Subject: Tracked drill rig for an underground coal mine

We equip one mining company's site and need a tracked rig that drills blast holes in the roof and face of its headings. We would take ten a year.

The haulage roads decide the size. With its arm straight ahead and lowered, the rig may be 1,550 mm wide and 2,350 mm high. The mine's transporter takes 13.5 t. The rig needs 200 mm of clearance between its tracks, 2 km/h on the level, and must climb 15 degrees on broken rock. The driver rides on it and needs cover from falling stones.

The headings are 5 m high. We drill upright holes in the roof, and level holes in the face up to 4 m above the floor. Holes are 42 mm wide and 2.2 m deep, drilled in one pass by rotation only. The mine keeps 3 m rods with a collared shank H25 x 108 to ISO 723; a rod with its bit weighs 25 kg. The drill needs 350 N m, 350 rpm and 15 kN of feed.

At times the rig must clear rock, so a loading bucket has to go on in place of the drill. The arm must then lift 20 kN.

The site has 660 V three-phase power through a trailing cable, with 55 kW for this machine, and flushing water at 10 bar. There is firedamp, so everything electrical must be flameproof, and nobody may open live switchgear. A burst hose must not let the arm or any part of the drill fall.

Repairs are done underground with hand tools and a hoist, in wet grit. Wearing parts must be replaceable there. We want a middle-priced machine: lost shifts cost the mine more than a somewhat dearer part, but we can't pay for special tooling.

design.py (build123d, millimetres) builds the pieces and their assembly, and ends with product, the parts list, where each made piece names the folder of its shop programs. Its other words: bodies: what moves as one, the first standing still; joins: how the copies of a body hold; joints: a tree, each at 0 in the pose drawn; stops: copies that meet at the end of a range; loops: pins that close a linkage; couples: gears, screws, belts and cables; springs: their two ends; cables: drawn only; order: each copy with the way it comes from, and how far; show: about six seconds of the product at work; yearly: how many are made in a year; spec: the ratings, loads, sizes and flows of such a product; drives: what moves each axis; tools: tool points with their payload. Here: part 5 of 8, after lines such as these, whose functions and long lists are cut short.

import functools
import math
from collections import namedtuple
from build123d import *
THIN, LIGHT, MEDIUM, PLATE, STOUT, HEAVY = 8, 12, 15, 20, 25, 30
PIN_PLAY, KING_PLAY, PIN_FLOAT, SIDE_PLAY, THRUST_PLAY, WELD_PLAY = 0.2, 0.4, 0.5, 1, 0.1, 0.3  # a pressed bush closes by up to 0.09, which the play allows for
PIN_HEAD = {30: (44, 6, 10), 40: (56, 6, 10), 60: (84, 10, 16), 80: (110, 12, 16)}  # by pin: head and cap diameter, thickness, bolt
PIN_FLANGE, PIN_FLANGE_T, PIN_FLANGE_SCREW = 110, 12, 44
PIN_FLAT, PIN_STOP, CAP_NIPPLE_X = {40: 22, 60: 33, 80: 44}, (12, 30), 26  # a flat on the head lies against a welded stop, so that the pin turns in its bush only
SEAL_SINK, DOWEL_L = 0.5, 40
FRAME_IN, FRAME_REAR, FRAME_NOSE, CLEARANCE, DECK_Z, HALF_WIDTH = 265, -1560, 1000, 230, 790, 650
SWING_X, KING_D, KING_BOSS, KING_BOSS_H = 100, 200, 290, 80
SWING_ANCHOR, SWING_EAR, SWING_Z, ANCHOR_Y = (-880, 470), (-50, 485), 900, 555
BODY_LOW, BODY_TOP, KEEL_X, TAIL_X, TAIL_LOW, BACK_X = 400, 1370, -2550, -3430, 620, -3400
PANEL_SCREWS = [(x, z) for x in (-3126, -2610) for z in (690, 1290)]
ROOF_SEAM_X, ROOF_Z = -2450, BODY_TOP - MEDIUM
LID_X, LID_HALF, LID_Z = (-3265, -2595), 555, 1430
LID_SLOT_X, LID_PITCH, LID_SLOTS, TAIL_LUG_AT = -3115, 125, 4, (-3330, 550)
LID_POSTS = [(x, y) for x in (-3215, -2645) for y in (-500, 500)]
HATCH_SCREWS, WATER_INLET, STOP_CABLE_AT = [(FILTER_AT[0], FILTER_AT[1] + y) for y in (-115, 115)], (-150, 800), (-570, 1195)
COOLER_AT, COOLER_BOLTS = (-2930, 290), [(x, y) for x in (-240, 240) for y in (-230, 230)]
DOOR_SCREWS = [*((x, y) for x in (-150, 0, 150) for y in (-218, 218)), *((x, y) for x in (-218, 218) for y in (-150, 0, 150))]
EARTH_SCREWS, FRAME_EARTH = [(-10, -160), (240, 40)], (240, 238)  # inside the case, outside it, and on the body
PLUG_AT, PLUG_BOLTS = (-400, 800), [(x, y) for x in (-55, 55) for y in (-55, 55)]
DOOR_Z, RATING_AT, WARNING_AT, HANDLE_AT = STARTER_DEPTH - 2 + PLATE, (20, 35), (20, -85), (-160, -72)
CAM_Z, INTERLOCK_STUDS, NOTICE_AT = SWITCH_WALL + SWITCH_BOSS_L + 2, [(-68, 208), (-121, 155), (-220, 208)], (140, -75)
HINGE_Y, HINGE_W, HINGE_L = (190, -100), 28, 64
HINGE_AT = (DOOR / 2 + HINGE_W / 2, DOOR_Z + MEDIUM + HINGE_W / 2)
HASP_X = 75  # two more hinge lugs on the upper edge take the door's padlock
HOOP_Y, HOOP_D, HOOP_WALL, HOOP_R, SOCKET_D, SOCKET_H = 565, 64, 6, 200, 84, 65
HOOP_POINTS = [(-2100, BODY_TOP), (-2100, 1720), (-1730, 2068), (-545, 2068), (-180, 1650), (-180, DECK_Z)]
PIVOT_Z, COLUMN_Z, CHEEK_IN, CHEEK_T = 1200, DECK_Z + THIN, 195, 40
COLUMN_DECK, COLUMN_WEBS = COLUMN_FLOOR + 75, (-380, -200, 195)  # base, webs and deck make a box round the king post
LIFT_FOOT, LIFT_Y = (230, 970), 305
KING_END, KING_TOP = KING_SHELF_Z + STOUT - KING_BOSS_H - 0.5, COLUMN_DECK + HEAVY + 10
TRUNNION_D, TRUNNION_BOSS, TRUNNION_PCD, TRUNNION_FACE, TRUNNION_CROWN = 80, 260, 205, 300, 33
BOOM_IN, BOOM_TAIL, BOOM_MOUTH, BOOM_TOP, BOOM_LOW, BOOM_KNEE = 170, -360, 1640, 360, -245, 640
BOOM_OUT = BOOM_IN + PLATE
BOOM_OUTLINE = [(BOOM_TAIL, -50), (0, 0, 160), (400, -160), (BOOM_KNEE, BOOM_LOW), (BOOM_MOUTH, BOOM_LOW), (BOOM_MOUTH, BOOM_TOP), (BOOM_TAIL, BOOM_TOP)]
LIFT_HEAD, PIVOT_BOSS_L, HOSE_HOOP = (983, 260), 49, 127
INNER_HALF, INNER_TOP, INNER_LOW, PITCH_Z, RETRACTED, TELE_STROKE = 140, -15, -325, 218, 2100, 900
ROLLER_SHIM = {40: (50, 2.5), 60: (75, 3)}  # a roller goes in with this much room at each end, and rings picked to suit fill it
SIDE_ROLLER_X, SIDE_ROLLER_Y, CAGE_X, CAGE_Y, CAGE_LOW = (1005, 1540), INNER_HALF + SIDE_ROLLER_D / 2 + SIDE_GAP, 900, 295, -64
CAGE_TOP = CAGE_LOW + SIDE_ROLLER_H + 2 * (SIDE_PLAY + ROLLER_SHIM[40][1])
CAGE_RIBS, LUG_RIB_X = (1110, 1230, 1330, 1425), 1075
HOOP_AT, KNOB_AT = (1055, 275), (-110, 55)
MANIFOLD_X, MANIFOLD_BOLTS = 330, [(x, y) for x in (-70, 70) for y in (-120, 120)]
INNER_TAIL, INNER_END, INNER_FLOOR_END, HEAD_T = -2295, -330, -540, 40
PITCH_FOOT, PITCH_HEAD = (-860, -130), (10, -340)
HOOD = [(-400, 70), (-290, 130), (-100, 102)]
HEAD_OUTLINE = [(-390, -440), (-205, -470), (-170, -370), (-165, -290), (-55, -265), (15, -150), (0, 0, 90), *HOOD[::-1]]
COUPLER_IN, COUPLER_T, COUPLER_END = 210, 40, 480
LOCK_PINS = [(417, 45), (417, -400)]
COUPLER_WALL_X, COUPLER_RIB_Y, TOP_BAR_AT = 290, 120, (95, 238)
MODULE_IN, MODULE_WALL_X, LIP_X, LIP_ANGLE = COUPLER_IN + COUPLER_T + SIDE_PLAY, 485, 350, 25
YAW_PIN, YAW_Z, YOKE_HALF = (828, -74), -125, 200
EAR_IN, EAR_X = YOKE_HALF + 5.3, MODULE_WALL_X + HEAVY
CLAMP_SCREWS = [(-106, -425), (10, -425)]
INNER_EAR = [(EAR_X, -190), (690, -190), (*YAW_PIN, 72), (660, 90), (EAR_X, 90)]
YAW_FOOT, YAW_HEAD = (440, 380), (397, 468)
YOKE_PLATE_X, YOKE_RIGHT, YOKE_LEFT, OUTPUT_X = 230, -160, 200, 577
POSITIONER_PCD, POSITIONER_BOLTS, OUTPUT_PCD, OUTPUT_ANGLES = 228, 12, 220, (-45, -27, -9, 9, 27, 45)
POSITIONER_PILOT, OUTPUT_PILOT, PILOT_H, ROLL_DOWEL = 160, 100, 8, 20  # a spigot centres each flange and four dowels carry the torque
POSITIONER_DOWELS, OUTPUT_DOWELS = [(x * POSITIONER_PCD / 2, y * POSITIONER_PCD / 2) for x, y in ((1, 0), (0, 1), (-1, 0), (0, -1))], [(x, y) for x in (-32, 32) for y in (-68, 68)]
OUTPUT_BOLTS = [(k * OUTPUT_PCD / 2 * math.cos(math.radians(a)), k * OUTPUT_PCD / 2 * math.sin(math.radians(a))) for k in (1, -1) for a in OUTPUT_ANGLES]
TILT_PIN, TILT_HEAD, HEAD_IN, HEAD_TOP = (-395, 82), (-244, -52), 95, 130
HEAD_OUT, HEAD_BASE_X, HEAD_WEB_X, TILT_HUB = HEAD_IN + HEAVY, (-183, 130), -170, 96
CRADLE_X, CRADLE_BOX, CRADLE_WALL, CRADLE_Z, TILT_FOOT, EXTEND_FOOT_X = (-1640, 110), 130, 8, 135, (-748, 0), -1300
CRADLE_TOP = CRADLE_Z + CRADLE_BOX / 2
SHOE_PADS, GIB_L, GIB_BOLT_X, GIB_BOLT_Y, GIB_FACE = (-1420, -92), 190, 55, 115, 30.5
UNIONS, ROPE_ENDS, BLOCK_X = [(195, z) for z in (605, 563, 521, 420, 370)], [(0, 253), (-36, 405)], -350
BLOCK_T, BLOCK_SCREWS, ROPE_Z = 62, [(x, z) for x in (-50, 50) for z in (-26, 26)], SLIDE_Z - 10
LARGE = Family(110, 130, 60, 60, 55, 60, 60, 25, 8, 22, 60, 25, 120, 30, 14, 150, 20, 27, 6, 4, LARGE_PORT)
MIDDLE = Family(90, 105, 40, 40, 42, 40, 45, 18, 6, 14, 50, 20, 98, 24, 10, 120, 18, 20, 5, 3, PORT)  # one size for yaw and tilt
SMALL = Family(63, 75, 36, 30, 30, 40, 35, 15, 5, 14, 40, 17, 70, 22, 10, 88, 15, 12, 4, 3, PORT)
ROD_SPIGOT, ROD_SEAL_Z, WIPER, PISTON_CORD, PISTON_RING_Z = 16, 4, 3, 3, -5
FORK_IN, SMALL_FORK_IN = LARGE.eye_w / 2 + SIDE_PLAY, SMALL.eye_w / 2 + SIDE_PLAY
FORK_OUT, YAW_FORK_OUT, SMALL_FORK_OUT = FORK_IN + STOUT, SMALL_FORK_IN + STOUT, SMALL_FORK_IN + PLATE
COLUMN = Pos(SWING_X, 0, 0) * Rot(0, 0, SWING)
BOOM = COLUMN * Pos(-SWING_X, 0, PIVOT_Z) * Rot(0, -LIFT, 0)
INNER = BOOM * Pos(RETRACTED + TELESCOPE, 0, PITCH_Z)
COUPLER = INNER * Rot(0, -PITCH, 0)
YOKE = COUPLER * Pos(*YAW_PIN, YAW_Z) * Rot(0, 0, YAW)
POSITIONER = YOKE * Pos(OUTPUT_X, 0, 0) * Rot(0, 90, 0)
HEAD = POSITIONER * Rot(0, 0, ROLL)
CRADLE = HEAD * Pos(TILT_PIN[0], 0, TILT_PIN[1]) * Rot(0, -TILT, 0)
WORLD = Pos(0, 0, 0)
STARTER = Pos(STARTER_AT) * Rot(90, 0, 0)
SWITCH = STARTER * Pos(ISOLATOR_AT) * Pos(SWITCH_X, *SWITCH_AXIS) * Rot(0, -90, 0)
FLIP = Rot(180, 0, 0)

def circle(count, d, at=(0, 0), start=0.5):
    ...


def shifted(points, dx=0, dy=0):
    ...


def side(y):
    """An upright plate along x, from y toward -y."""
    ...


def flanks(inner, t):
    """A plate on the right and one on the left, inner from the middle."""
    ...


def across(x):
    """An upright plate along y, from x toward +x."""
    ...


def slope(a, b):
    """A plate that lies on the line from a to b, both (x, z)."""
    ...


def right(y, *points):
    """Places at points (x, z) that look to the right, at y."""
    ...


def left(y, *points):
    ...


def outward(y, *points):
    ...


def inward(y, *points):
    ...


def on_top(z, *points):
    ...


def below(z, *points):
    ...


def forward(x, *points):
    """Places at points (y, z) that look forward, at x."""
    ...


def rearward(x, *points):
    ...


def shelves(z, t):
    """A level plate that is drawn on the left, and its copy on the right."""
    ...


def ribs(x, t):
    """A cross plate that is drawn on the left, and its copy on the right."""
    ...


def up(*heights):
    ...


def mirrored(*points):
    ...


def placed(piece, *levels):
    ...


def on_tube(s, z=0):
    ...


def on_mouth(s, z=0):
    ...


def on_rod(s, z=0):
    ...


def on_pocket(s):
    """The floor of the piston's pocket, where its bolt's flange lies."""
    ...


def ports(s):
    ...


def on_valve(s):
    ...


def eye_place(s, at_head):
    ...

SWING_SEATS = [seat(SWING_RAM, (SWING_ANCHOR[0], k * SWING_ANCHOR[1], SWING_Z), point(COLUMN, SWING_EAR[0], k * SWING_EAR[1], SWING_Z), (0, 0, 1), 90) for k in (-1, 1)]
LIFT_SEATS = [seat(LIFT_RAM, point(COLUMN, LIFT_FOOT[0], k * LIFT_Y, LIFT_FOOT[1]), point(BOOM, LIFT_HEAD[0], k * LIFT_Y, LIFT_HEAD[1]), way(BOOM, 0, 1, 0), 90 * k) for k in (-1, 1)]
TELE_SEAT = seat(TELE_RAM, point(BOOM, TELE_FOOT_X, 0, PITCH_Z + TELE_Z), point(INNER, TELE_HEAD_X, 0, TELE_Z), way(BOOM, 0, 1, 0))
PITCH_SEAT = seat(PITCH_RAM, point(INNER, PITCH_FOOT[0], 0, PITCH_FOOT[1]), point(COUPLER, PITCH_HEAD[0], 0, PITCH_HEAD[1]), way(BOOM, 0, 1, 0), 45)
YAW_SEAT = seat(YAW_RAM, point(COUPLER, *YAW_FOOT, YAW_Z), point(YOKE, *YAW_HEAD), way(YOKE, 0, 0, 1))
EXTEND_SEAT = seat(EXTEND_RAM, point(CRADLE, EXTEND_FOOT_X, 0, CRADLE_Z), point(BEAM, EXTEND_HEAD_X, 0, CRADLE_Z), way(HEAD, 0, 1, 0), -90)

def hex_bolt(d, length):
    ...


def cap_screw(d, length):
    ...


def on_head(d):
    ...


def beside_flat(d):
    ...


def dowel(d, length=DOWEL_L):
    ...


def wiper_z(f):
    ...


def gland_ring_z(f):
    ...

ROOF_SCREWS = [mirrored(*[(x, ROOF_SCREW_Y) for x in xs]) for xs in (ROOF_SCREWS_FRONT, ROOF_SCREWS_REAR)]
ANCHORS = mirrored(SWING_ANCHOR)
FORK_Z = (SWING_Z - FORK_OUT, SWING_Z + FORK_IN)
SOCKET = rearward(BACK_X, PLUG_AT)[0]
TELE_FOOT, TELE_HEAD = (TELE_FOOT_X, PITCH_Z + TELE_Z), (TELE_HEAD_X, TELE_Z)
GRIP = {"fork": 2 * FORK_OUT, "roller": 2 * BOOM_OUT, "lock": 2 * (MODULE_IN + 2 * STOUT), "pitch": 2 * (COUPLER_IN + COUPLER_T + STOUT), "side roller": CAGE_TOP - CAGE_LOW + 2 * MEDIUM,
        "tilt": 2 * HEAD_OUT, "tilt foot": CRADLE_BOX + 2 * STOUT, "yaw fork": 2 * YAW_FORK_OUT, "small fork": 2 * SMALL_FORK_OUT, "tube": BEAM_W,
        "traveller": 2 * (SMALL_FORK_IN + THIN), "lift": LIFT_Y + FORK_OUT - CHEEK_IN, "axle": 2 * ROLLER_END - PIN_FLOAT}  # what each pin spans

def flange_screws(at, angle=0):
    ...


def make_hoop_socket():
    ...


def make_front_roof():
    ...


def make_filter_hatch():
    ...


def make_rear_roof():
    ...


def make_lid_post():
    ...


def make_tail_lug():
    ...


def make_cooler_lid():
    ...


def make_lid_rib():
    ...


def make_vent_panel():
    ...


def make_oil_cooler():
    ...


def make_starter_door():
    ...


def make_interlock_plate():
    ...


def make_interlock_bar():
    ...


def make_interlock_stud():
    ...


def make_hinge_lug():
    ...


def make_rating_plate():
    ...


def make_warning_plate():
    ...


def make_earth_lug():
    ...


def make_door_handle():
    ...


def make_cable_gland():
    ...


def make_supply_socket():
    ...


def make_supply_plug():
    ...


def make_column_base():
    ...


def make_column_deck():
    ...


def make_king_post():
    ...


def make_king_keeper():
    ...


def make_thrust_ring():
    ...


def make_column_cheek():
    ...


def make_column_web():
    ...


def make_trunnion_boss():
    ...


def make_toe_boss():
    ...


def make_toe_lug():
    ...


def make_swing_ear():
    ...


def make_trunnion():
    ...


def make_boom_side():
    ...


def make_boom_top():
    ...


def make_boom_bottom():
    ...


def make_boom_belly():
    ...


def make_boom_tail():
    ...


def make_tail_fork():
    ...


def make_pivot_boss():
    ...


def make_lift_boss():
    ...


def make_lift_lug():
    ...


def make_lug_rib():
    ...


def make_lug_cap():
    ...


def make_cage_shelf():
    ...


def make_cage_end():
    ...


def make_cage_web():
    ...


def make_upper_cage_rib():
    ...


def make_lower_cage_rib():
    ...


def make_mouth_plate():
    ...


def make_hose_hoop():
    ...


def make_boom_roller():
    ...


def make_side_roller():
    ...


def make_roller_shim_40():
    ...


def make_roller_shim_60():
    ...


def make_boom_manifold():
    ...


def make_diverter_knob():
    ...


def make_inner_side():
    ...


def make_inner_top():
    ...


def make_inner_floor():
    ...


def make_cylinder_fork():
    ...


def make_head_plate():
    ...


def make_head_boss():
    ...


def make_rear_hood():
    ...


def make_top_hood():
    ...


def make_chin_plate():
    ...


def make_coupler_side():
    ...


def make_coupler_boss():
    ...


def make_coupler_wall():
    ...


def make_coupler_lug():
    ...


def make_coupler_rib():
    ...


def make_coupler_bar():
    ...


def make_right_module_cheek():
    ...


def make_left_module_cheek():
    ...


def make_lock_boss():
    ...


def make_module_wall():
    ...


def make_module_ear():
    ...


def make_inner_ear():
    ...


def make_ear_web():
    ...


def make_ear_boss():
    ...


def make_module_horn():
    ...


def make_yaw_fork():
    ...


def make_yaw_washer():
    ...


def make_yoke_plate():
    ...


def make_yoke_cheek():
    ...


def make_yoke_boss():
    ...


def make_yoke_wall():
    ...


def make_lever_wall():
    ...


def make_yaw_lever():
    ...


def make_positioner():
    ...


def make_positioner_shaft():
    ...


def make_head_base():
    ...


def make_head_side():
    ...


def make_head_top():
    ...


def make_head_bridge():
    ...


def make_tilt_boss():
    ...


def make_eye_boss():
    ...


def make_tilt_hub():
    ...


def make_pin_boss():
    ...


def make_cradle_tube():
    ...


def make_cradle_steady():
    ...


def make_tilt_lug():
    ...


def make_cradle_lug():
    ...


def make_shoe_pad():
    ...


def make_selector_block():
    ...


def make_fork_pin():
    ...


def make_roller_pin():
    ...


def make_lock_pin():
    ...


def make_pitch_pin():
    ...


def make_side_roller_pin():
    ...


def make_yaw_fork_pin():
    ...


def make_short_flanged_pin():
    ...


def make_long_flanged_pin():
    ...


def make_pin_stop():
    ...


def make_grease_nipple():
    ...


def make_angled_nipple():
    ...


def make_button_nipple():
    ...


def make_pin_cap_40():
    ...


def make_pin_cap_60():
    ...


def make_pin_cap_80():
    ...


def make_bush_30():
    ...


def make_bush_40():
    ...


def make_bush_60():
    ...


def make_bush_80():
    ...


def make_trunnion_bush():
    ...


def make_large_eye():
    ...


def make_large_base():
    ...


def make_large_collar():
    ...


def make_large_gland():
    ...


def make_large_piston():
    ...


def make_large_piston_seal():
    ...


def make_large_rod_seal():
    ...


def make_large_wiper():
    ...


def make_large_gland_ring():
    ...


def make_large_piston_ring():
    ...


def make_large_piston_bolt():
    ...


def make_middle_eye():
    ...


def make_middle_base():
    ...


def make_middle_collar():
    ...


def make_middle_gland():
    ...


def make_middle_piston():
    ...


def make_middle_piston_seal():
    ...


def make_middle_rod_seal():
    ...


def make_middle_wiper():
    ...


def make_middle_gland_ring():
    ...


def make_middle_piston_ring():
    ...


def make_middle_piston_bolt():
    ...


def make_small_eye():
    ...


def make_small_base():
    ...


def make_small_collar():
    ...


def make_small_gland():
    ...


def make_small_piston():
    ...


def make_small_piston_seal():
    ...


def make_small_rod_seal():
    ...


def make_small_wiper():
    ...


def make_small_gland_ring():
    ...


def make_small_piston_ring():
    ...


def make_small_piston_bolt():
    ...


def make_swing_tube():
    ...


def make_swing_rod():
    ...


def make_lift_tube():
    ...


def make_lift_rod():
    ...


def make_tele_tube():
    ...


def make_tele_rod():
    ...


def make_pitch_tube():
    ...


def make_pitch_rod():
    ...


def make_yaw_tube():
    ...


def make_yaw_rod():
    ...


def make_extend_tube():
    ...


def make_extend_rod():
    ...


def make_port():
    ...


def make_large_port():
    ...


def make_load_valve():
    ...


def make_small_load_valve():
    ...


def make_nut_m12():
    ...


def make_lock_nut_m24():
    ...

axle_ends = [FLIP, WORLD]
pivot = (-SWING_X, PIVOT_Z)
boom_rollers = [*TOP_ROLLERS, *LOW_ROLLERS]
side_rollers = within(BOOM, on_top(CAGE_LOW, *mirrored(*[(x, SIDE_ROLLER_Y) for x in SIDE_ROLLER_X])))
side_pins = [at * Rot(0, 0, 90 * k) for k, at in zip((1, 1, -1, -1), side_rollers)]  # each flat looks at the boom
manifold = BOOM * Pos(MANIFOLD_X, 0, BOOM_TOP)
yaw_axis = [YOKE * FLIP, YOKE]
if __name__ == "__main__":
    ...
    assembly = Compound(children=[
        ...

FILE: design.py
        *placed(make_earth_lug(), STARTER, on_top(-PLATE, FRAME_EARTH)),  # Earth lug
        *placed(cap_screw(8, 10), STARTER, on_top(2 - PLATE, FRAME_EARTH)),  # Cap screw M8x10
        *placed(make_starter_door(), STARTER, up(DOOR_Z)),  # Starter door
        *placed(make_interlock_plate(), STARTER, up(DOOR_Z + MEDIUM)),  # Interlock plate
        *placed(make_interlock_bar(), SWITCH, up(CAM_Z)),  # Interlock bar
        *placed(make_interlock_stud(), STARTER, below(DOOR_Z + MEDIUM, *INTERLOCK_STUDS)),  # Interlock stud
        *placed(make_hinge_lug(), STARTER, [side(y + LIGHT) for y in HINGE_Y], Pos(HINGE_AT)),  # Hinge lug
        *placed(make_hinge_lug(), STARTER, Rot(0, 0, 90), [side(-HASP_X) * Pos(HINGE_AT) * Rot(0, 0, 90), side(-HASP_X - LIGHT - 2) * Pos(HINGE_AT)]),  # Hinge lug
        *placed(make_rating_plate(), STARTER, on_top(DOOR_Z + MEDIUM, RATING_AT)),  # Rating plate
        *placed(make_warning_plate(), STARTER, on_top(DOOR_Z + MEDIUM, WARNING_AT, NOTICE_AT)),  # Warning plate
        *placed(make_door_handle(), STARTER, on_top(DOOR_Z + MEDIUM, HANDLE_AT), Rot(0, 0, 90), side(0)),  # Door handle
        *placed(hex_bolt(12, 30), STARTER, on_top(DOOR_Z + MEDIUM, *DOOR_SCREWS)),  # Bolt M12x30
        *placed(cap_screw(12, 40), STARTER, [at for y in HINGE_Y for at in left(y + LIGHT, HINGE_AT)]),  # Cap screw M12x40
        *placed(make_nut_m12(), STARTER, [at for y in HINGE_Y for at in right(y - LIGHT, HINGE_AT)]),  # Nut M12
        *placed(make_supply_socket(), SOCKET),  # Supply socket
        *placed(make_supply_plug(), SOCKET),  # Supply plug
        *placed(make_cable_gland(), SOCKET, FLIP),  # Cable gland
        *placed(hex_bolt(12, 30), SOCKET, on_top(14, *PLUG_BOLTS)),  # Bolt M12x30
        # Roofs and covers
        *placed(make_front_roof(), up(ROOF_Z)),  # Front roof
        *placed(make_hoop_socket(), on_top(BODY_TOP, *mirrored((HOOP_POINTS[0][0], HOOP_Y)))),  # Hoop socket
        *placed(make_rear_roof(), up(ROOF_Z)),  # Rear roof
        *placed(make_lid_post(), on_top(BODY_TOP, *LID_POSTS)),  # Lid post
        *placed(make_tail_lug(), Pos(TAIL_LUG_AT[0], 0, BODY_TOP), flanks(TAIL_LUG_AT[1], PLATE)),  # Tail lug
        *placed(make_oil_cooler(), on_top(ROOF_Z, COOLER_AT)),  # Oil cooler
        *placed(cap_screw(12, 40), on_top(BODY_TOP, *shifted(COOLER_BOLTS, *COOLER_AT))),  # Cap screw M12x40
        *placed(hex_bolt(12, 30), on_top(BODY_TOP, *ROOF_SCREWS[0], *ROOF_SCREWS[1])),  # Bolt M12x30
        *placed(make_filter_hatch(), up(BODY_TOP)),  # Filter hatch
        *placed(hex_bolt(10, 20), on_top(BODY_TOP + 5, *HATCH_SCREWS)),  # Bolt M10x20
        *placed(make_cooler_lid(), up(LID_Z)),  # Cooler lid
        *placed(make_lid_rib(), [Pos(LID_SLOT_X + (k - 0.5) * LID_PITCH, 0, LID_Z + THIN) for k in range(LID_SLOTS + 1)]),  # Lid rib
        *placed(hex_bolt(12, 30), on_top(LID_Z + THIN, *LID_POSTS)),  # Bolt M12x30
        *placed(make_vent_panel(), side(HALF_WIDTH + 6)),  # Vent panel
        *placed(hex_bolt(12, 30), left(HALF_WIDTH + 6, *PANEL_SCREWS)),  # Bolt M12x30
        # Column
        *placed(make_thrust_ring(), Pos(SWING_X, 0, DECK_Z)),  # Thrust ring
        *placed(make_column_base(), COLUMN, up(COLUMN_Z)),  # Column base
        *placed(make_king_post(), COLUMN),  # King post
        *placed(make_column_web(), COLUMN, [across(x) for x in COLUMN_WEBS]),  # Column web
        *placed(make_column_cheek(), COLUMN, flanks(CHEEK_IN, CHEEK_T)),  # Column cheek
        *placed(make_column_deck(), COLUMN, up(COLUMN_DECK)),  # Column deck
        *placed(make_trunnion_boss(), COLUMN, outward(CHEEK_IN + CHEEK_T, pivot)),  # Trunnion boss
        *placed(make_toe_boss(), COLUMN, outward(CHEEK_IN + CHEEK_T, LIFT_FOOT)),  # Toe boss
        *placed(make_toe_lug(), COLUMN, flanks(LIFT_Y + FORK_IN, STOUT)),  # Toe lug
        *placed(make_swing_ear(), COLUMN, up(*FORK_Z), shelves(0, STOUT)),  # Swing ear
        *placed(make_king_keeper(), COLUMN, up(KING_END - PLATE)),  # King keeper
        *placed(make_button_nipple(), COLUMN, [Pos(0, 0, KING_TOP), Pos(0, 0, KING_END) * FLIP]),  # Button nipple
        *placed(hex_bolt(20, 50), COLUMN, below(KING_END - PLATE, *circle(4, 130))),  # Bolt M20x50
        # Right swing cylinder
        *placed(make_swing_tube(), on_tube(SWING_SEATS[0])),  # Swing tube
        *placed(make_large_base(), on_tube(SWING_SEATS[0])),  # Large base
        *placed(make_large_collar(), on_mouth(SWING_SEATS[0])),  # Large collar
        *placed(make_large_eye(), eye_place(SWING_SEATS[0], False)),  # Large eye
        *placed(make_large_port(), ports(SWING_SEATS[0])),  # Large port
        *placed(make_bush_60(), eye_place(SWING_SEATS[0], False)),  # Bush 60
        *placed(make_swing_rod(), on_rod(SWING_SEATS[0])),  # Swing rod
        *placed(make_large_eye(), eye_place(SWING_SEATS[0], True)),  # Large eye
        *placed(make_bush_60(), eye_place(SWING_SEATS[0], True)),  # Bush 60
        *placed(make_large_gland(), on_mouth(SWING_SEATS[0])),  # Large gland
        *placed(make_large_rod_seal(), on_mouth(SWING_SEATS[0], ROD_SEAL_Z)),  # Large rod seal
        *placed(make_large_wiper(), on_mouth(SWING_SEATS[0], wiper_z(LARGE))),  # Large wiper
        *placed(make_large_gland_ring(), on_mouth(SWING_SEATS[0], gland_ring_z(LARGE))),  # Large gland ring
        *placed(make_large_piston(), on_rod(SWING_SEATS[0], ROD_SPIGOT)),  # Large piston
        *placed(make_large_piston_seal(), on_rod(SWING_SEATS[0], ROD_SPIGOT - LARGE.piston / 2 - LARGE.seal)),  # Large piston seal
        *placed(make_large_piston_ring(), on_rod(SWING_SEATS[0], ROD_SPIGOT + PISTON_RING_Z)),  # Large piston ring
        *placed(make_large_piston_bolt(), on_pocket(SWING_SEATS[0])),  # Large piston bolt
        # Left swing cylinder
        *placed(make_swing_tube(), on_tube(SWING_SEATS[1])),  # Swing tube
        *placed(make_large_base(), on_tube(SWING_SEATS[1])),  # Large base
        *placed(make_large_collar(), on_mouth(SWING_SEATS[1])),  # Large collar
        *placed(make_large_eye(), eye_place(SWING_SEATS[1], False)),  # Large eye
        *placed(make_large_port(), ports(SWING_SEATS[1])),  # Large port
        *placed(make_bush_60(), eye_place(SWING_SEATS[1], False)),  # Bush 60
        *placed(make_swing_rod(), on_rod(SWING_SEATS[1])),  # Swing rod
        *placed(make_large_eye(), eye_place(SWING_SEATS[1], True)),  # Large eye
        *placed(make_bush_60(), eye_place(SWING_SEATS[1], True)),  # Bush 60
        *placed(make_large_gland(), on_mouth(SWING_SEATS[1])),  # Large gland
        *placed(make_large_rod_seal(), on_mouth(SWING_SEATS[1], ROD_SEAL_Z)),  # Large rod seal
        *placed(make_large_wiper(), on_mouth(SWING_SEATS[1], wiper_z(LARGE))),  # Large wiper
        *placed(make_large_gland_ring(), on_mouth(SWING_SEATS[1], gland_ring_z(LARGE))),  # Large gland ring
        *placed(make_large_piston(), on_rod(SWING_SEATS[1], ROD_SPIGOT)),  # Large piston
        *placed(make_large_piston_seal(), on_rod(SWING_SEATS[1], ROD_SPIGOT - LARGE.piston / 2 - LARGE.seal)),  # Large piston seal
        *placed(make_large_piston_ring(), on_rod(SWING_SEATS[1], ROD_SPIGOT + PISTON_RING_Z)),  # Large piston ring
        *placed(make_large_piston_bolt(), on_pocket(SWING_SEATS[1])),  # Large piston bolt
        *placed(make_short_flanged_pin(), COLUMN, below(SWING_Z + FORK_OUT, *mirrored(SWING_EAR)), Rot(0, 0, 90)),  # Short flanged pin
        *placed(make_grease_nipple(), COLUMN, on_top(SWING_Z + FORK_OUT + PIN_FLANGE_T, *mirrored(SWING_EAR))),  # Grease nipple
        *placed(hex_bolt(10, 30), COLUMN, below(SWING_Z + FORK_OUT, *mirrored(SWING_EAR)), Rot(0, 0, 90), below(-PIN_FLANGE_T, *flange_screws((0, 0)))),  # Bolt M10x30
        *placed(make_short_flanged_pin(), below(SWING_Z + FORK_OUT, *ANCHORS), Rot(0, 0, 90)),  # Short flanged pin
        *placed(make_angled_nipple(), on_top(SWING_Z + FORK_OUT + PIN_FLANGE_T, *ANCHORS)),  # Angled nipple
        *placed(hex_bolt(10, 30), below(SWING_Z + FORK_OUT, *ANCHORS), Rot(0, 0, 90), below(-PIN_FLANGE_T, *flange_screws((0, 0)))),  # Bolt M10x30
        # Outer boom
        *placed(make_boom_bottom(), BOOM, up(BOOM_LOW)),  # Boom bottom
        *placed(make_boom_side(), BOOM, flanks(BOOM_IN, PLATE)),  # Boom side
        *placed(make_boom_belly(), BOOM, up(BOOM_OUTLINE[2][1])),  # Boom belly
        *placed(make_boom_tail(), BOOM, across(BOOM_TAIL)),  # Boom tail
        *placed(make_tail_fork(), BOOM, flanks(FORK_IN, STOUT)),  # Tail fork
        *placed(make_boom_top(), BOOM, up(BOOM_TOP - MEDIUM)),  # Boom top
        *placed(make_pivot_boss(), BOOM, outward(CHEEK_IN - SIDE_PLAY - PIVOT_BOSS_L, (0, 0))),  # Pivot boss
        *placed(make_lift_boss(), BOOM, outward(BOOM_OUT, LIFT_HEAD)),  # Lift boss
        *placed(make_cage_shelf(), BOOM, up(CAGE_LOW - MEDIUM, CAGE_TOP), shelves(0, MEDIUM)),  # Cage shelf
        *placed(make_cage_end(), BOOM, ribs(CAGE_X - MEDIUM, MEDIUM)),  # Cage end
        *placed(make_cage_web(), BOOM, [at for x in CAGE_RIBS for at in ribs(x, LIGHT)]),  # Cage web
        *placed(make_upper_cage_rib(), BOOM, [at for x in CAGE_RIBS[1::2] for at in ribs(x, LIGHT)]),  # Upper cage rib
        *placed(make_lower_cage_rib(), BOOM, [at for x in CAGE_RIBS[::2] for at in ribs(x, LIGHT)]),  # Lower cage rib
        *placed(make_lug_rib(), BOOM, ribs(LUG_RIB_X, PLATE)),  # Lug rib
        *placed(make_lift_lug(), BOOM, flanks(LIFT_Y + FORK_IN, STOUT)),  # Lift lug
        *placed(make_lug_cap(), BOOM, shelves(BOOM_TOP - MEDIUM, MEDIUM)),  # Lug cap
        *placed(make_hose_hoop(), BOOM, forward(HOOP_AT[0], *[(k * HOOP_AT[1], BOOM_TOP + HOSE_HOOP / 2) for k in (-1, 1)])),  # Hose hoop
        *placed(make_mouth_plate(), BOOM, across(BOOM_MOUTH)),  # Mouth plate
        *placed(make_trunnion_bush(), BOOM, outward(CHEEK_IN - SIDE_PLAY - PIVOT_BOSS_L, (0, 0))),  # Trunnion bush
        *placed(make_boom_roller(), BOOM, left(0, *boom_rollers)),  # Boom roller
        *placed(make_bush_60(), BOOM, left(0, *boom_rollers), axle_ends, up(BOOM_IN - ROLLER_SHIM[60][1] - THRUST_PLAY - LARGE.eye_w)),  # Bush 60
        *placed(make_roller_shim_60(), BOOM, inward(BOOM_IN, *boom_rollers)),  # Roller shim 60
        *placed(make_side_roller(), side_rollers, up(ROLLER_SHIM[40][1] + SIDE_PLAY)),  # Side roller
        *placed(make_bush_40(), side_rollers, [WORLD, Pos(0, 0, CAGE_TOP - CAGE_LOW) * FLIP], up(ROLLER_SHIM[40][1] + THRUST_PLAY)),  # Bush 40
        *placed(make_roller_shim_40(), side_rollers, [WORLD, Pos(0, 0, CAGE_TOP - CAGE_LOW) * FLIP]),  # Roller shim 40
        *placed(make_side_roller_pin(), side_pins, up(-MEDIUM)),  # Side roller pin
        *placed(make_grease_nipple(), side_rollers, up(-MEDIUM), on_head(40)),  # Grease nipple
        *placed(make_pin_stop(), side_pins, up(-MEDIUM), beside_flat(40)),  # Pin stop
        *placed(make_pin_cap_40(), side_rollers, up(-MEDIUM), up(CAGE_TOP - CAGE_LOW + 2 * MEDIUM + PIN_FLOAT)),  # Pin cap 40
        *placed(hex_bolt(10, 20), side_rollers, up(-MEDIUM), up(CAGE_TOP - CAGE_LOW + 2 * MEDIUM + PIN_FLOAT + PIN_HEAD[40][1])),  # Bolt M10x20
        *placed(make_roller_pin(), BOOM, left(-BOOM_OUT, *boom_rollers)),  # Roller pin
        *placed(make_grease_nipple(), BOOM, left(-BOOM_OUT, *boom_rollers), on_head(60)),  # Grease nipple
        *placed(make_pin_stop(), BOOM, left(-BOOM_OUT, *boom_rollers), beside_flat(60)),  # Pin stop
        *placed(make_pin_cap_60(), BOOM, left(-BOOM_OUT, *boom_rollers), up(2 * BOOM_OUT + PIN_FLOAT)),  # Pin cap 60
        *placed(hex_bolt(16, 35), BOOM, left(-BOOM_OUT, *boom_rollers), up(2 * BOOM_OUT + PIN_FLOAT + PIN_HEAD[60][1])),  # Bolt M16x35
        # Inner boom
        *placed(make_inner_floor(), INNER, up(INNER_LOW)),  # Inner floor
        *placed(make_cylinder_fork(), INNER, flanks(FORK_IN, STOUT)),  # Cylinder fork
        *placed(make_inner_top(), INNER, up(INNER_TOP - PLATE)),  # Inner top
        *placed(make_inner_side(), INNER, flanks(INNER_HALF - PLATE, PLATE)),  # Inner side
        *placed(make_head_plate(), INNER, flanks(INNER_HALF, HEAD_T)),  # Head plate
        *placed(make_head_boss(), INNER, outward(INNER_HALF + HEAD_T, (0, 0))),  # Head boss
        *placed(make_rear_hood(), INNER, slope(*HOOD[:2])),  # Rear hood
        *placed(make_top_hood(), INNER, slope(*HOOD[1:])),  # Top hood
        *placed(make_chin_plate(), INNER, slope(*HEAD_OUTLINE[:2]), up(-MEDIUM)),  # Chin plate
        *placed(make_bush_80(), INNER, outward(INNER_HALF, (0, 0))),  # Bush 80
        # Pitch cylinder
        *placed(make_pitch_tube(), on_tube(PITCH_SEAT)),  # Pitch tube
        *placed(make_large_base(), on_tube(PITCH_SEAT)),  # Large base
        *placed(make_large_collar(), on_mouth(PITCH_SEAT)),  # Large collar
        *placed(make_large_eye(), eye_place(PITCH_SEAT, False)),  # Large eye
        *placed(make_large_port(), ports(PITCH_SEAT)),  # Large port
        *placed(make_load_valve(), on_valve(PITCH_SEAT)),  # Load valve
        *placed(make_bush_60(), eye_place(PITCH_SEAT, False)),  # Bush 60
        *placed(make_pitch_rod(), on_rod(PITCH_SEAT)),  # Pitch rod
        *placed(make_large_eye(), eye_place(PITCH_SEAT, True)),  # Large eye
        *placed(make_bush_60(), eye_place(PITCH_SEAT, True)),  # Bush 60
        *placed(make_large_gland(), on_mouth(PITCH_SEAT)),  # Large gland
        *placed(make_large_rod_seal(), on_mouth(PITCH_SEAT, ROD_SEAL_Z)),  # Large rod seal
        *placed(make_large_wiper(), on_mouth(PITCH_SEAT, wiper_z(LARGE))),  # Large wiper
        *placed(make_large_gland_ring(), on_mouth(PITCH_SEAT, gland_ring_z(LARGE))),  # Large gland ring
        *placed(make_large_piston(), on_rod(PITCH_SEAT, ROD_SPIGOT)),  # Large piston
        *placed(make_large_piston_seal(), on_rod(PITCH_SEAT, ROD_SPIGOT - LARGE.piston / 2 - LARGE.seal)),  # Large piston seal
        *placed(make_large_piston_ring(), on_rod(PITCH_SEAT, ROD_SPIGOT + PISTON_RING_Z)),  # Large piston ring
        *placed(make_large_piston_bolt(), on_pocket(PITCH_SEAT)),  # Large piston bolt
        # Telescope cylinder
        *placed(make_tele_tube(), on_tube(TELE_SEAT)),  # Tele tube
        *placed(make_large_base(), on_tube(TELE_SEAT)),  # Large base
        *placed(make_large_collar(), on_mouth(TELE_SEAT)),  # Large collar
        *placed(make_large_eye(), eye_place(TELE_SEAT, False)),  # Large eye
        *placed(make_large_port(), ports(TELE_SEAT)),  # Large port
        *placed(make_load_valve(), on_valve(TELE_SEAT)),  # Load valve
        *placed(make_bush_60(), eye_place(TELE_SEAT, False)),  # Bush 60
        *placed(make_tele_rod(), on_rod(TELE_SEAT)),  # Tele rod
        *placed(make_large_eye(), eye_place(TELE_SEAT, True)),  # Large eye
        *placed(make_bush_60(), eye_place(TELE_SEAT, True)),  # Bush 60
        *placed(make_large_gland(), on_mouth(TELE_SEAT)),  # Large gland
        *placed(make_large_rod_seal(), on_mouth(TELE_SEAT, ROD_SEAL_Z)),  # Large rod seal
        *placed(make_large_wiper(), on_mouth(TELE_SEAT, wiper_z(LARGE))),  # Large wiper
        *placed(make_large_gland_ring(), on_mouth(TELE_SEAT, gland_ring_z(LARGE))),  # Large gland ring
        *placed(make_large_piston(), on_rod(TELE_SEAT, ROD_SPIGOT)),  # Large piston
        *placed(make_large_piston_seal(), on_rod(TELE_SEAT, ROD_SPIGOT - LARGE.piston / 2 - LARGE.seal)),  # Large piston seal
        *placed(make_large_piston_ring(), on_rod(TELE_SEAT, ROD_SPIGOT + PISTON_RING_Z)),  # Large piston ring
        *placed(make_large_piston_bolt(), on_pocket(TELE_SEAT)),  # Large piston bolt
        *placed(make_fork_pin(), INNER, left(-FORK_OUT, PITCH_FOOT, TELE_HEAD)),  # Fork pin
        *placed(make_grease_nipple(), INNER, left(-FORK_OUT, PITCH_FOOT, TELE_HEAD), on_head(60)),  # Grease nipple
        *placed(make_pin_stop(), INNER, left(-FORK_OUT, PITCH_FOOT, TELE_HEAD), beside_flat(60)),  # Pin stop
        *placed(make_pin_cap_60(), INNER, left(-FORK_OUT, PITCH_FOOT, TELE_HEAD), up(2 * FORK_OUT + PIN_FLOAT)),  # Pin cap 60
        *placed(hex_bolt(16, 35), INNER, left(-FORK_OUT, PITCH_FOOT, TELE_HEAD), up(2 * FORK_OUT + PIN_FLOAT + PIN_HEAD[60][1])),  # Bolt M16x35
        *placed(make_fork_pin(), BOOM, left(-FORK_OUT, TELE_FOOT)),  # Fork pin
        *placed(make_grease_nipple(), BOOM, left(-FORK_OUT, TELE_FOOT), on_head(60)),  # Grease nipple
        *placed(make_pin_stop(), BOOM, left(-FORK_OUT, TELE_FOOT), beside_flat(60)),  # Pin stop
        *placed(make_pin_cap_60(), BOOM, left(-FORK_OUT, TELE_FOOT), up(2 * FORK_OUT + PIN_FLOAT)),  # Pin cap 60
        *placed(hex_bolt(16, 35), BOOM, left(-FORK_OUT, TELE_FOOT), up(2 * FORK_OUT + PIN_FLOAT + PIN_HEAD[60][1])),  # Bolt M16x35
        *placed(make_boom_manifold(), manifold),  # Boom manifold
        *placed(make_diverter_knob(), manifold, right(-230, KNOB_AT)),  # Diverter knob
        *placed(cap_screw(12, 40), manifold, on_top(PLATE, *MANIFOLD_BOLTS)),  # Cap screw M12x40
        *placed(make_trunnion(), COLUMN, inward(TRUNNION_FACE, pivot)),  # Trunnion
        *placed(make_button_nipple(), COLUMN, outward(TRUNNION_FACE + TRUNNION_CROWN, pivot)),  # Button nipple
        *placed(hex_bolt(16, 45), COLUMN, outward(TRUNNION_FACE + STOUT, *circle(8, TRUNNION_PCD, pivot))),  # Bolt M16x45
        # Right lift cylinder
        *placed(make_lift_tube(), on_tube(LIFT_SEATS[0])),  # Lift tube
        *placed(make_large_base(), on_tube(LIFT_SEATS[0])),  # Large base
        *placed(make_large_collar(), on_mouth(LIFT_SEATS[0])),  # Large collar
        *placed(make_large_eye(), eye_place(LIFT_SEATS[0], False)),  # Large eye
        *placed(make_large_port(), ports(LIFT_SEATS[0])),  # Large port
        *placed(make_load_valve(), on_valve(LIFT_SEATS[0])),  # Load valve
        *placed(make_bush_60(), eye_place(LIFT_SEATS[0], False)),  # Bush 60
        *placed(make_lift_rod(), on_rod(LIFT_SEATS[0])),  # Lift rod
        *placed(make_large_eye(), eye_place(LIFT_SEATS[0], True)),  # Large eye
        *placed(make_bush_60(), eye_place(LIFT_SEATS[0], True)),  # Bush 60
        *placed(make_large_gland(), on_mouth(LIFT_SEATS[0])),  # Large gland
        *placed(make_large_rod_seal(), on_mouth(LIFT_SEATS[0], ROD_SEAL_Z)),  # Large rod seal
        *placed(make_large_wiper(), on_mouth(LIFT_SEATS[0], wiper_z(LARGE))),  # Large wiper
        *placed(make_large_gland_ring(), on_mouth(LIFT_SEATS[0], gland_ring_z(LARGE))),  # Large gland ring
        *placed(make_large_piston(), on_rod(LIFT_SEATS[0], ROD_SPIGOT)),  # Large piston
        *placed(make_large_piston_seal(), on_rod(LIFT_SEATS[0], ROD_SPIGOT - LARGE.piston / 2 - LARGE.seal)),  # Large piston seal
        *placed(make_large_piston_ring(), on_rod(LIFT_SEATS[0], ROD_SPIGOT + PISTON_RING_Z)),  # Large piston ring
        *placed(make_large_piston_bolt(), on_pocket(LIFT_SEATS[0])),  # Large piston bolt
        # Left lift cylinder
        *placed(make_lift_tube(), on_tube(LIFT_SEATS[1])),  # Lift tube

        *placed(make_large_base(), on_tube(LIFT_SEATS[1])),  # Large base
        *placed(make_large_collar(), on_mouth(LIFT_SEATS[1])),  # Large collar
        *placed(make_large_eye(), eye_place(LIFT_SEATS[1], False)),  # Large eye
        *placed(make_large_port(), ports(LIFT_SEATS[1])),  # Large port
        *placed(make_load_valve(), on_valve(LIFT_SEATS[1])),  # Load valve
        *placed(make_load_valve(), [on_valve(s) for s in SWING_SEATS]),  # Load valve
        *placed(make_bush_60(), eye_place(LIFT_SEATS[1], False)),  # Bush 60
        *placed(make_lift_rod(), on_rod(LIFT_SEATS[1])),  # Lift rod
        *placed(make_large_eye(), eye_place(LIFT_SEATS[1], True)),  # Large eye
        *placed(make_bush_60(), eye_place(LIFT_SEATS[1], True)),  # Bush 60
        *placed(make_large_gland(), on_mouth(LIFT_SEATS[1])),  # Large gland
        *placed(make_large_rod_seal(), on_mouth(LIFT_SEATS[1], ROD_SEAL_Z)),  # Large rod seal
        *placed(make_large_wiper(), on_mouth(LIFT_SEATS[1], wiper_z(LARGE))),  # Large wiper
        *placed(make_large_gland_ring(), on_mouth(LIFT_SEATS[1], gland_ring_z(LARGE))),  # Large gland ring
        *placed(make_large_piston(), on_rod(LIFT_SEATS[1], ROD_SPIGOT)),  # Large piston
        *placed(make_large_piston_seal(), on_rod(LIFT_SEATS[1], ROD_SPIGOT - LARGE.piston / 2 - LARGE.seal)),  # Large piston seal
        *placed(make_large_piston_ring(), on_rod(LIFT_SEATS[1], ROD_SPIGOT + PISTON_RING_Z)),  # Large piston ring
        *placed(make_large_piston_bolt(), on_pocket(LIFT_SEATS[1])),  # Large piston bolt
        *placed(make_long_flanged_pin(), COLUMN, inward(LIFT_Y + FORK_OUT, LIFT_FOOT)),  # Long flanged pin
        *placed(make_grease_nipple(), COLUMN, inward(LIFT_Y + FORK_OUT, LIFT_FOOT), below(-PIN_FLANGE_T, (0, 0))),  # Grease nipple
        *placed(hex_bolt(10, 30), COLUMN, inward(LIFT_Y + FORK_OUT, LIFT_FOOT), below(-PIN_FLANGE_T, *flange_screws((0, 0)))),  # Bolt M10x30
        *placed(make_long_flanged_pin(), BOOM, inward(LIFT_Y + FORK_OUT, LIFT_HEAD)),  # Long flanged pin
        *placed(make_grease_nipple(), BOOM, inward(LIFT_Y + FORK_OUT, LIFT_HEAD), below(-PIN_FLANGE_T, (0, 0))),  # Grease nipple
        *placed(hex_bolt(10, 30), BOOM, inward(LIFT_Y + FORK_OUT, LIFT_HEAD), below(-PIN_FLANGE_T, *flange_screws((0, 0)))),  # Bolt M10x30
        # Coupler
        *placed(make_coupler_wall(), COUPLER, across(COUPLER_WALL_X)),  # Coupler wall
        *placed(make_coupler_lug(), COUPLER, flanks(FORK_IN, STOUT)),  # Coupler lug
        *placed(make_coupler_rib(), COUPLER, flanks(COUPLER_RIB_Y, STOUT)),  # Coupler rib
        *placed(make_coupler_side(), COUPLER, flanks(COUPLER_IN, COUPLER_T)),  # Coupler side
        *placed(make_coupler_boss(), COUPLER, outward(COUPLER_IN + COUPLER_T, (0, 0))),  # Coupler boss
        *placed(make_coupler_bar(), COUPLER, [*left(-COUPLER_IN, TOP_BAR_AT), left(-COUPLER_IN, (COUPLER_END - STOUT / 2, CLAMP_SCREWS[0][1]))[0] * Rot(0, 0, 90)]),  # Coupler bar
        *placed(make_pitch_pin(), COUPLER, left(-COUPLER_IN - COUPLER_T - STOUT, (0, 0))),  # Pitch pin
        *placed(make_grease_nipple(), COUPLER, left(-COUPLER_IN - COUPLER_T - STOUT, (0, 0)), on_head(80)),  # Grease nipple
        *placed(make_grease_nipple(), COUPLER, left(GRIP["pitch"] / 2 + PIN_FLOAT, (CAP_NIPPLE_X, 0))),  # Grease nipple
        *placed(make_pin_stop(), COUPLER, left(-COUPLER_IN - COUPLER_T - STOUT, (0, 0)), beside_flat(80)),  # Red pin stop
        *placed(make_pin_cap_80(), COUPLER, left(-COUPLER_IN - COUPLER_T - STOUT, (0, 0)), up(2 * (COUPLER_IN + COUPLER_T + STOUT) + PIN_FLOAT)),  # Pin cap 80
        *placed(hex_bolt(16, 35), COUPLER, left(-COUPLER_IN - COUPLER_T - STOUT, (0, 0)), up(2 * (COUPLER_IN + COUPLER_T + STOUT) + PIN_FLOAT + PIN_HEAD[80][1])),  # Bolt M16x35
        *placed(make_fork_pin(), COUPLER, left(-FORK_OUT, PITCH_HEAD)),  # Fork pin
        *placed(make_grease_nipple(), COUPLER, left(-FORK_OUT, PITCH_HEAD), on_head(60)),  # Grease nipple
        *placed(make_pin_stop(), COUPLER, left(-FORK_OUT, PITCH_HEAD), beside_flat(60)),  # Red pin stop
        *placed(make_pin_cap_60(), COUPLER, left(-FORK_OUT, PITCH_HEAD), up(2 * FORK_OUT + PIN_FLOAT)),  # Pin cap 60
        *placed(hex_bolt(16, 35), COUPLER, left(-FORK_OUT, PITCH_HEAD), up(2 * FORK_OUT + PIN_FLOAT + PIN_HEAD[60][1])),  # Bolt M16x35
        # Module base
        *placed(make_module_wall(), COUPLER, across(MODULE_WALL_X)),  # Module wall
        *placed(make_right_module_cheek(), COUPLER, side(-MODULE_IN)),  # Right module cheek
        *placed(make_left_module_cheek(), COUPLER, side(MODULE_IN + STOUT)),  # Left module cheek
        *placed(make_lock_boss(), COUPLER, outward(MODULE_IN + STOUT, *LOCK_PINS)),  # Lock boss
        *placed(make_module_ear(), COUPLER, up(YAW_Z - EAR_IN - HEAVY, YAW_Z + EAR_IN)),  # Module ear
        *placed(make_inner_ear(), COUPLER, up(YAW_Z - YOKE_HALF + 2 * HEAVY + SIDE_PLAY, YAW_Z + YOKE_HALF - 2 * HEAVY - SIDE_PLAY - STOUT)),  # Inner ear
        *placed(make_ear_web(), COUPLER, Pos(0, INNER_EAR[0][1] + PLATE / 2, YAW_Z), [FLIP, WORLD], side(PLATE / 2)),  # Ear web
        *placed(make_ear_boss(), yaw_axis, up(EAR_IN + HEAVY)),  # Ear boss
        *placed(make_module_horn(), COUPLER, up(YAW_Z - YOKE_HALF)),  # Module horn
        *placed(make_yaw_fork(), COUPLER, up(YAW_Z - YAW_FORK_OUT, YAW_Z + SMALL_FORK_IN)),  # Yaw fork
        *placed(make_lock_pin(), COUPLER, left(-MODULE_IN - 2 * STOUT, *LOCK_PINS)),  # Lock pin
        *placed(make_pin_cap_60(), COUPLER, left(-MODULE_IN - 2 * STOUT, *LOCK_PINS), up(2 * (MODULE_IN + 2 * STOUT) + PIN_FLOAT)),  # Pin cap 60
        *placed(hex_bolt(16, 35), COUPLER, left(-MODULE_IN - 2 * STOUT, *LOCK_PINS), up(2 * (MODULE_IN + 2 * STOUT) + PIN_FLOAT + PIN_HEAD[60][1])),  # Bolt M16x35
        *placed(make_lock_nut_m24(), COUPLER, forward(EAR_X, *CLAMP_SCREWS)),  # Lock nut M24
        *placed(hex_bolt(24, 50), COUPLER, forward(COUPLER_END + 50, *CLAMP_SCREWS)),  # Bolt M24x50
        # Yoke and positioner
        *placed(make_yoke_plate(), YOKE, across(YOKE_PLATE_X)),  # Yoke plate
        *placed(make_yoke_cheek(), YOKE, up(-YOKE_HALF, YOKE_HALF - HEAVY)),  # Yoke cheek
        *placed(make_yoke_boss(), yaw_axis, up(YOKE_HALF - 2 * HEAVY)),  # Yoke boss
        *placed(make_yoke_wall(), YOKE, side(YOKE_RIGHT + PLATE)),  # Yoke wall
        *placed(make_lever_wall(), YOKE, side(YOKE_LEFT)),  # Lever wall
        *placed(make_yaw_lever(), YOKE, up(-YAW_FORK_OUT, SMALL_FORK_IN)),  # Yaw lever
        *placed(make_bush_60(), yaw_axis, up(YOKE_HALF - 2 * HEAVY)),  # Bush 60
        *placed(make_positioner(), POSITIONER),  # Positioner
        *placed(make_positioner_shaft(), HEAD),  # Positioner shaft
        *placed(hex_bolt(16, 45), YOKE, rearward(YOKE_PLATE_X, *circle(POSITIONER_BOLTS, POSITIONER_PCD))),  # Bolt M16x45
        *placed(dowel(ROLL_DOWEL), YOKE, forward(YOKE_PLATE_X + STOUT - DOWEL_L / 2, *POSITIONER_DOWELS)),  # Dowel 20x40
        *placed(make_yaw_washer(), yaw_axis, up(YOKE_HALF + THRUST_PLAY)),  # Yaw washer
        *placed(make_long_flanged_pin(), yaw_axis, below(EAR_IN + HEAVY + PLATE, (0, 0))),  # Long flanged pin
        *placed(make_grease_nipple(), yaw_axis, below(EAR_IN + HEAVY + PLATE, (0, 0)), below(-PIN_FLANGE_T, (0, 0))),  # Grease nipple
        *placed(hex_bolt(10, 30), yaw_axis, below(EAR_IN + HEAVY + PLATE, (0, 0)), below(-PIN_FLANGE_T, *flange_screws((0, 0)))),  # Bolt M10x30
        # Yaw cylinder
        *placed(make_yaw_tube(), on_tube(YAW_SEAT)),  # Yaw tube
        *placed(make_middle_base(), on_tube(YAW_SEAT)),  # Middle base
        *placed(make_middle_collar(), on_mouth(YAW_SEAT)),  # Middle collar
        *placed(make_middle_eye(), eye_place(YAW_SEAT, False)),  # Middle eye
        *placed(make_port(), ports(YAW_SEAT)),  # Port
        *placed(make_small_load_valve(), on_valve(YAW_SEAT)),  # Small load valve
        *placed(make_bush_40(), eye_place(YAW_SEAT, False)),  # Bush 40
        *placed(make_yaw_rod(), on_rod(YAW_SEAT)),  # Yaw rod
        *placed(make_middle_eye(), eye_place(YAW_SEAT, True)),  # Middle eye
        *placed(make_bush_40(), eye_place(YAW_SEAT, True)),  # Bush 40
        *placed(make_middle_gland(), on_mouth(YAW_SEAT)),  # Middle gland
        *placed(make_middle_rod_seal(), on_mouth(YAW_SEAT, ROD_SEAL_Z)),  # Middle rod seal
        *placed(make_middle_wiper(), on_mouth(YAW_SEAT, wiper_z(MIDDLE))),  # Middle wiper
        *placed(make_middle_gland_ring(), on_mouth(YAW_SEAT, gland_ring_z(MIDDLE))),  # Middle gland ring
        *placed(make_middle_piston(), on_rod(YAW_SEAT, ROD_SPIGOT)),  # Middle piston
        *placed(make_middle_piston_seal(), on_rod(YAW_SEAT, ROD_SPIGOT - MIDDLE.piston / 2 - MIDDLE.seal)),  # Middle piston seal
        *placed(make_middle_piston_ring(), on_rod(YAW_SEAT, ROD_SPIGOT + PISTON_RING_Z)),  # Middle piston ring
        *placed(make_middle_piston_bolt(), on_pocket(YAW_SEAT)),  # Middle piston bolt
        *placed(make_yaw_fork_pin(), COUPLER, on_top(YAW_Z - YAW_FORK_OUT, YAW_FOOT)),  # Yaw fork pin
        *placed(make_grease_nipple(), COUPLER, on_top(YAW_Z - YAW_FORK_OUT, YAW_FOOT), on_head(40)),  # Grease nipple
        *placed(make_pin_stop(), COUPLER, on_top(YAW_Z - YAW_FORK_OUT, YAW_FOOT), beside_flat(40)),  # Red pin stop
        *placed(make_pin_cap_40(), COUPLER, on_top(YAW_Z - YAW_FORK_OUT, YAW_FOOT), up(2 * YAW_FORK_OUT + PIN_FLOAT)),  # Pin cap 40
        *placed(hex_bolt(10, 20), COUPLER, on_top(YAW_Z - YAW_FORK_OUT, YAW_FOOT), up(2 * YAW_FORK_OUT + PIN_FLOAT + PIN_HEAD[40][1])),  # Bolt M10x20
        *placed(make_yaw_fork_pin(), YOKE, on_top(-YAW_FORK_OUT, YAW_HEAD)),  # Yaw fork pin
        *placed(make_grease_nipple(), YOKE, on_top(-YAW_FORK_OUT, YAW_HEAD), on_head(40)),  # Grease nipple
        *placed(make_pin_stop(), YOKE, on_top(-YAW_FORK_OUT, YAW_HEAD), beside_flat(40)),  # Red pin stop
        *placed(make_pin_cap_40(), YOKE, on_top(-YAW_FORK_OUT, YAW_HEAD), up(2 * YAW_FORK_OUT + PIN_FLOAT)),  # Pin cap 40
        *placed(hex_bolt(10, 20), YOKE, on_top(-YAW_FORK_OUT, YAW_HEAD), up(2 * YAW_FORK_OUT + PIN_FLOAT + PIN_HEAD[40][1])),  # Bolt M10x20
        # Head
        *placed(make_head_base(), HEAD),  # Head base
        *placed(make_head_side(), HEAD, flanks(HEAD_IN, HEAVY)),  # Head side
        *placed(make_head_bridge(), HEAD, forward(HEAD_WEB_X, (0, (HEAD_TOP - MEDIUM + PLATE) / 2))),  # Head bridge
        *placed(make_head_top(), HEAD, up(HEAD_TOP - MEDIUM)),  # Head top
        *placed(make_head_bridge(), HEAD, up(HEAD_TOP - MEDIUM)),  # Head bridge
        *placed(make_eye_boss(), HEAD, outward(SMALL_FORK_IN, TILT_HEAD)),  # Eye boss
        *placed(cap_screw(16, 45), HEAD, on_top(PLATE, *OUTPUT_BOLTS)),  # Cap screw M16x45
        *placed(dowel(ROLL_DOWEL), HEAD, on_top(-DOWEL_L / 2, *OUTPUT_DOWELS)),  # Dowel 20x40
        # Cradle
        *placed(make_cradle_tube(), CRADLE, up(CRADLE_Z)),  # Cradle tube
        *placed(make_tilt_lug(), CRADLE, flanks(CRADLE_BOX / 2 - SIDE_PLAY - STOUT, STOUT)),  # Tilt lug
        *placed(make_tilt_hub(), CRADLE, side(HEAD_IN - SIDE_PLAY)),  # Tilt hub
        *placed(make_cradle_lug(), CRADLE, flanks(CRADLE_BOX / 2, STOUT)),  # Cradle lug
        *placed(make_tilt_boss(), CRADLE, outward(SMALL_FORK_IN, TILT_FOOT)),  # Tilt boss
        *placed(make_pin_boss(), CRADLE, outward(SMALL_FORK_IN, (EXTEND_FOOT_X, CRADLE_Z))),  # Pin boss
        *placed(make_cradle_steady(), CRADLE, up(CRADLE_Z), across(CRADLE_X[1] - 20)),  # Cradle steady
        *placed(make_shoe_pad(), CRADLE, [Pos(x, 0, CRADLE_TOP) for x in SHOE_PADS]),  # Shoe pad
        *placed(make_selector_block(), CRADLE, right(-CRADLE_BOX / 2, (BLOCK_X, CRADLE_Z))),  # Selector block
        *placed(cap_screw(8, 70), CRADLE, right(-CRADLE_BOX / 2 - BLOCK_T, *shifted(BLOCK_SCREWS, BLOCK_X, CRADLE_Z))),  # Cap screw M8x70
        *placed(make_bush_60(), CRADLE, inward(HEAD_IN - THRUST_PLAY, (0, 0))),  # Bush 60
        # Extension cylinder
        *placed(make_extend_tube(), on_tube(EXTEND_SEAT)),  # Extend tube
        *placed(make_small_base(), on_tube(EXTEND_SEAT)),  # Small base
        *placed(make_small_collar(), on_mouth(EXTEND_SEAT)),  # Small collar
        *placed(make_small_eye(), eye_place(EXTEND_SEAT, False)),  # Small eye
        *placed(make_port(), ports(EXTEND_SEAT)),  # Port
        *placed(make_bush_30(), eye_place(EXTEND_SEAT, False)),  # Bush 30
        *placed(make_extend_rod(), on_rod(EXTEND_SEAT)),  # Extend rod
        *placed(make_small_eye(), eye_place(EXTEND_SEAT, True)),  # Small eye
        *placed(make_bush_30(), eye_place(EXTEND_SEAT, True)),  # Bush 30
        *placed(make_small_gland(), on_mouth(EXTEND_SEAT)),  # Small gland
        *placed(make_small_rod_seal(), on_mouth(EXTEND_SEAT, ROD_SEAL_Z)),  # Small rod seal
        *placed(make_small_wiper(), on_mouth(EXTEND_SEAT, wiper_z(SMALL))),  # Small wiper
        *placed(make_small_gland_ring(), on_mouth(EXTEND_SEAT, gland_ring_z(SMALL))),  # Small gland ring
        *placed(make_small_piston(), on_rod(EXTEND_SEAT, ROD_SPIGOT)),  # Small piston
        *placed(make_small_piston_seal(), on_rod(EXTEND_SEAT, ROD_SPIGOT - SMALL.piston / 2 - SMALL.seal)),  # Small piston seal
        *placed(make_small_piston_ring(), on_rod(EXTEND_SEAT, ROD_SPIGOT + PISTON_RING_Z)),  # Small piston ring
        *placed(make_small_piston_bolt(), on_pocket(EXTEND_SEAT)),  # Small piston bolt
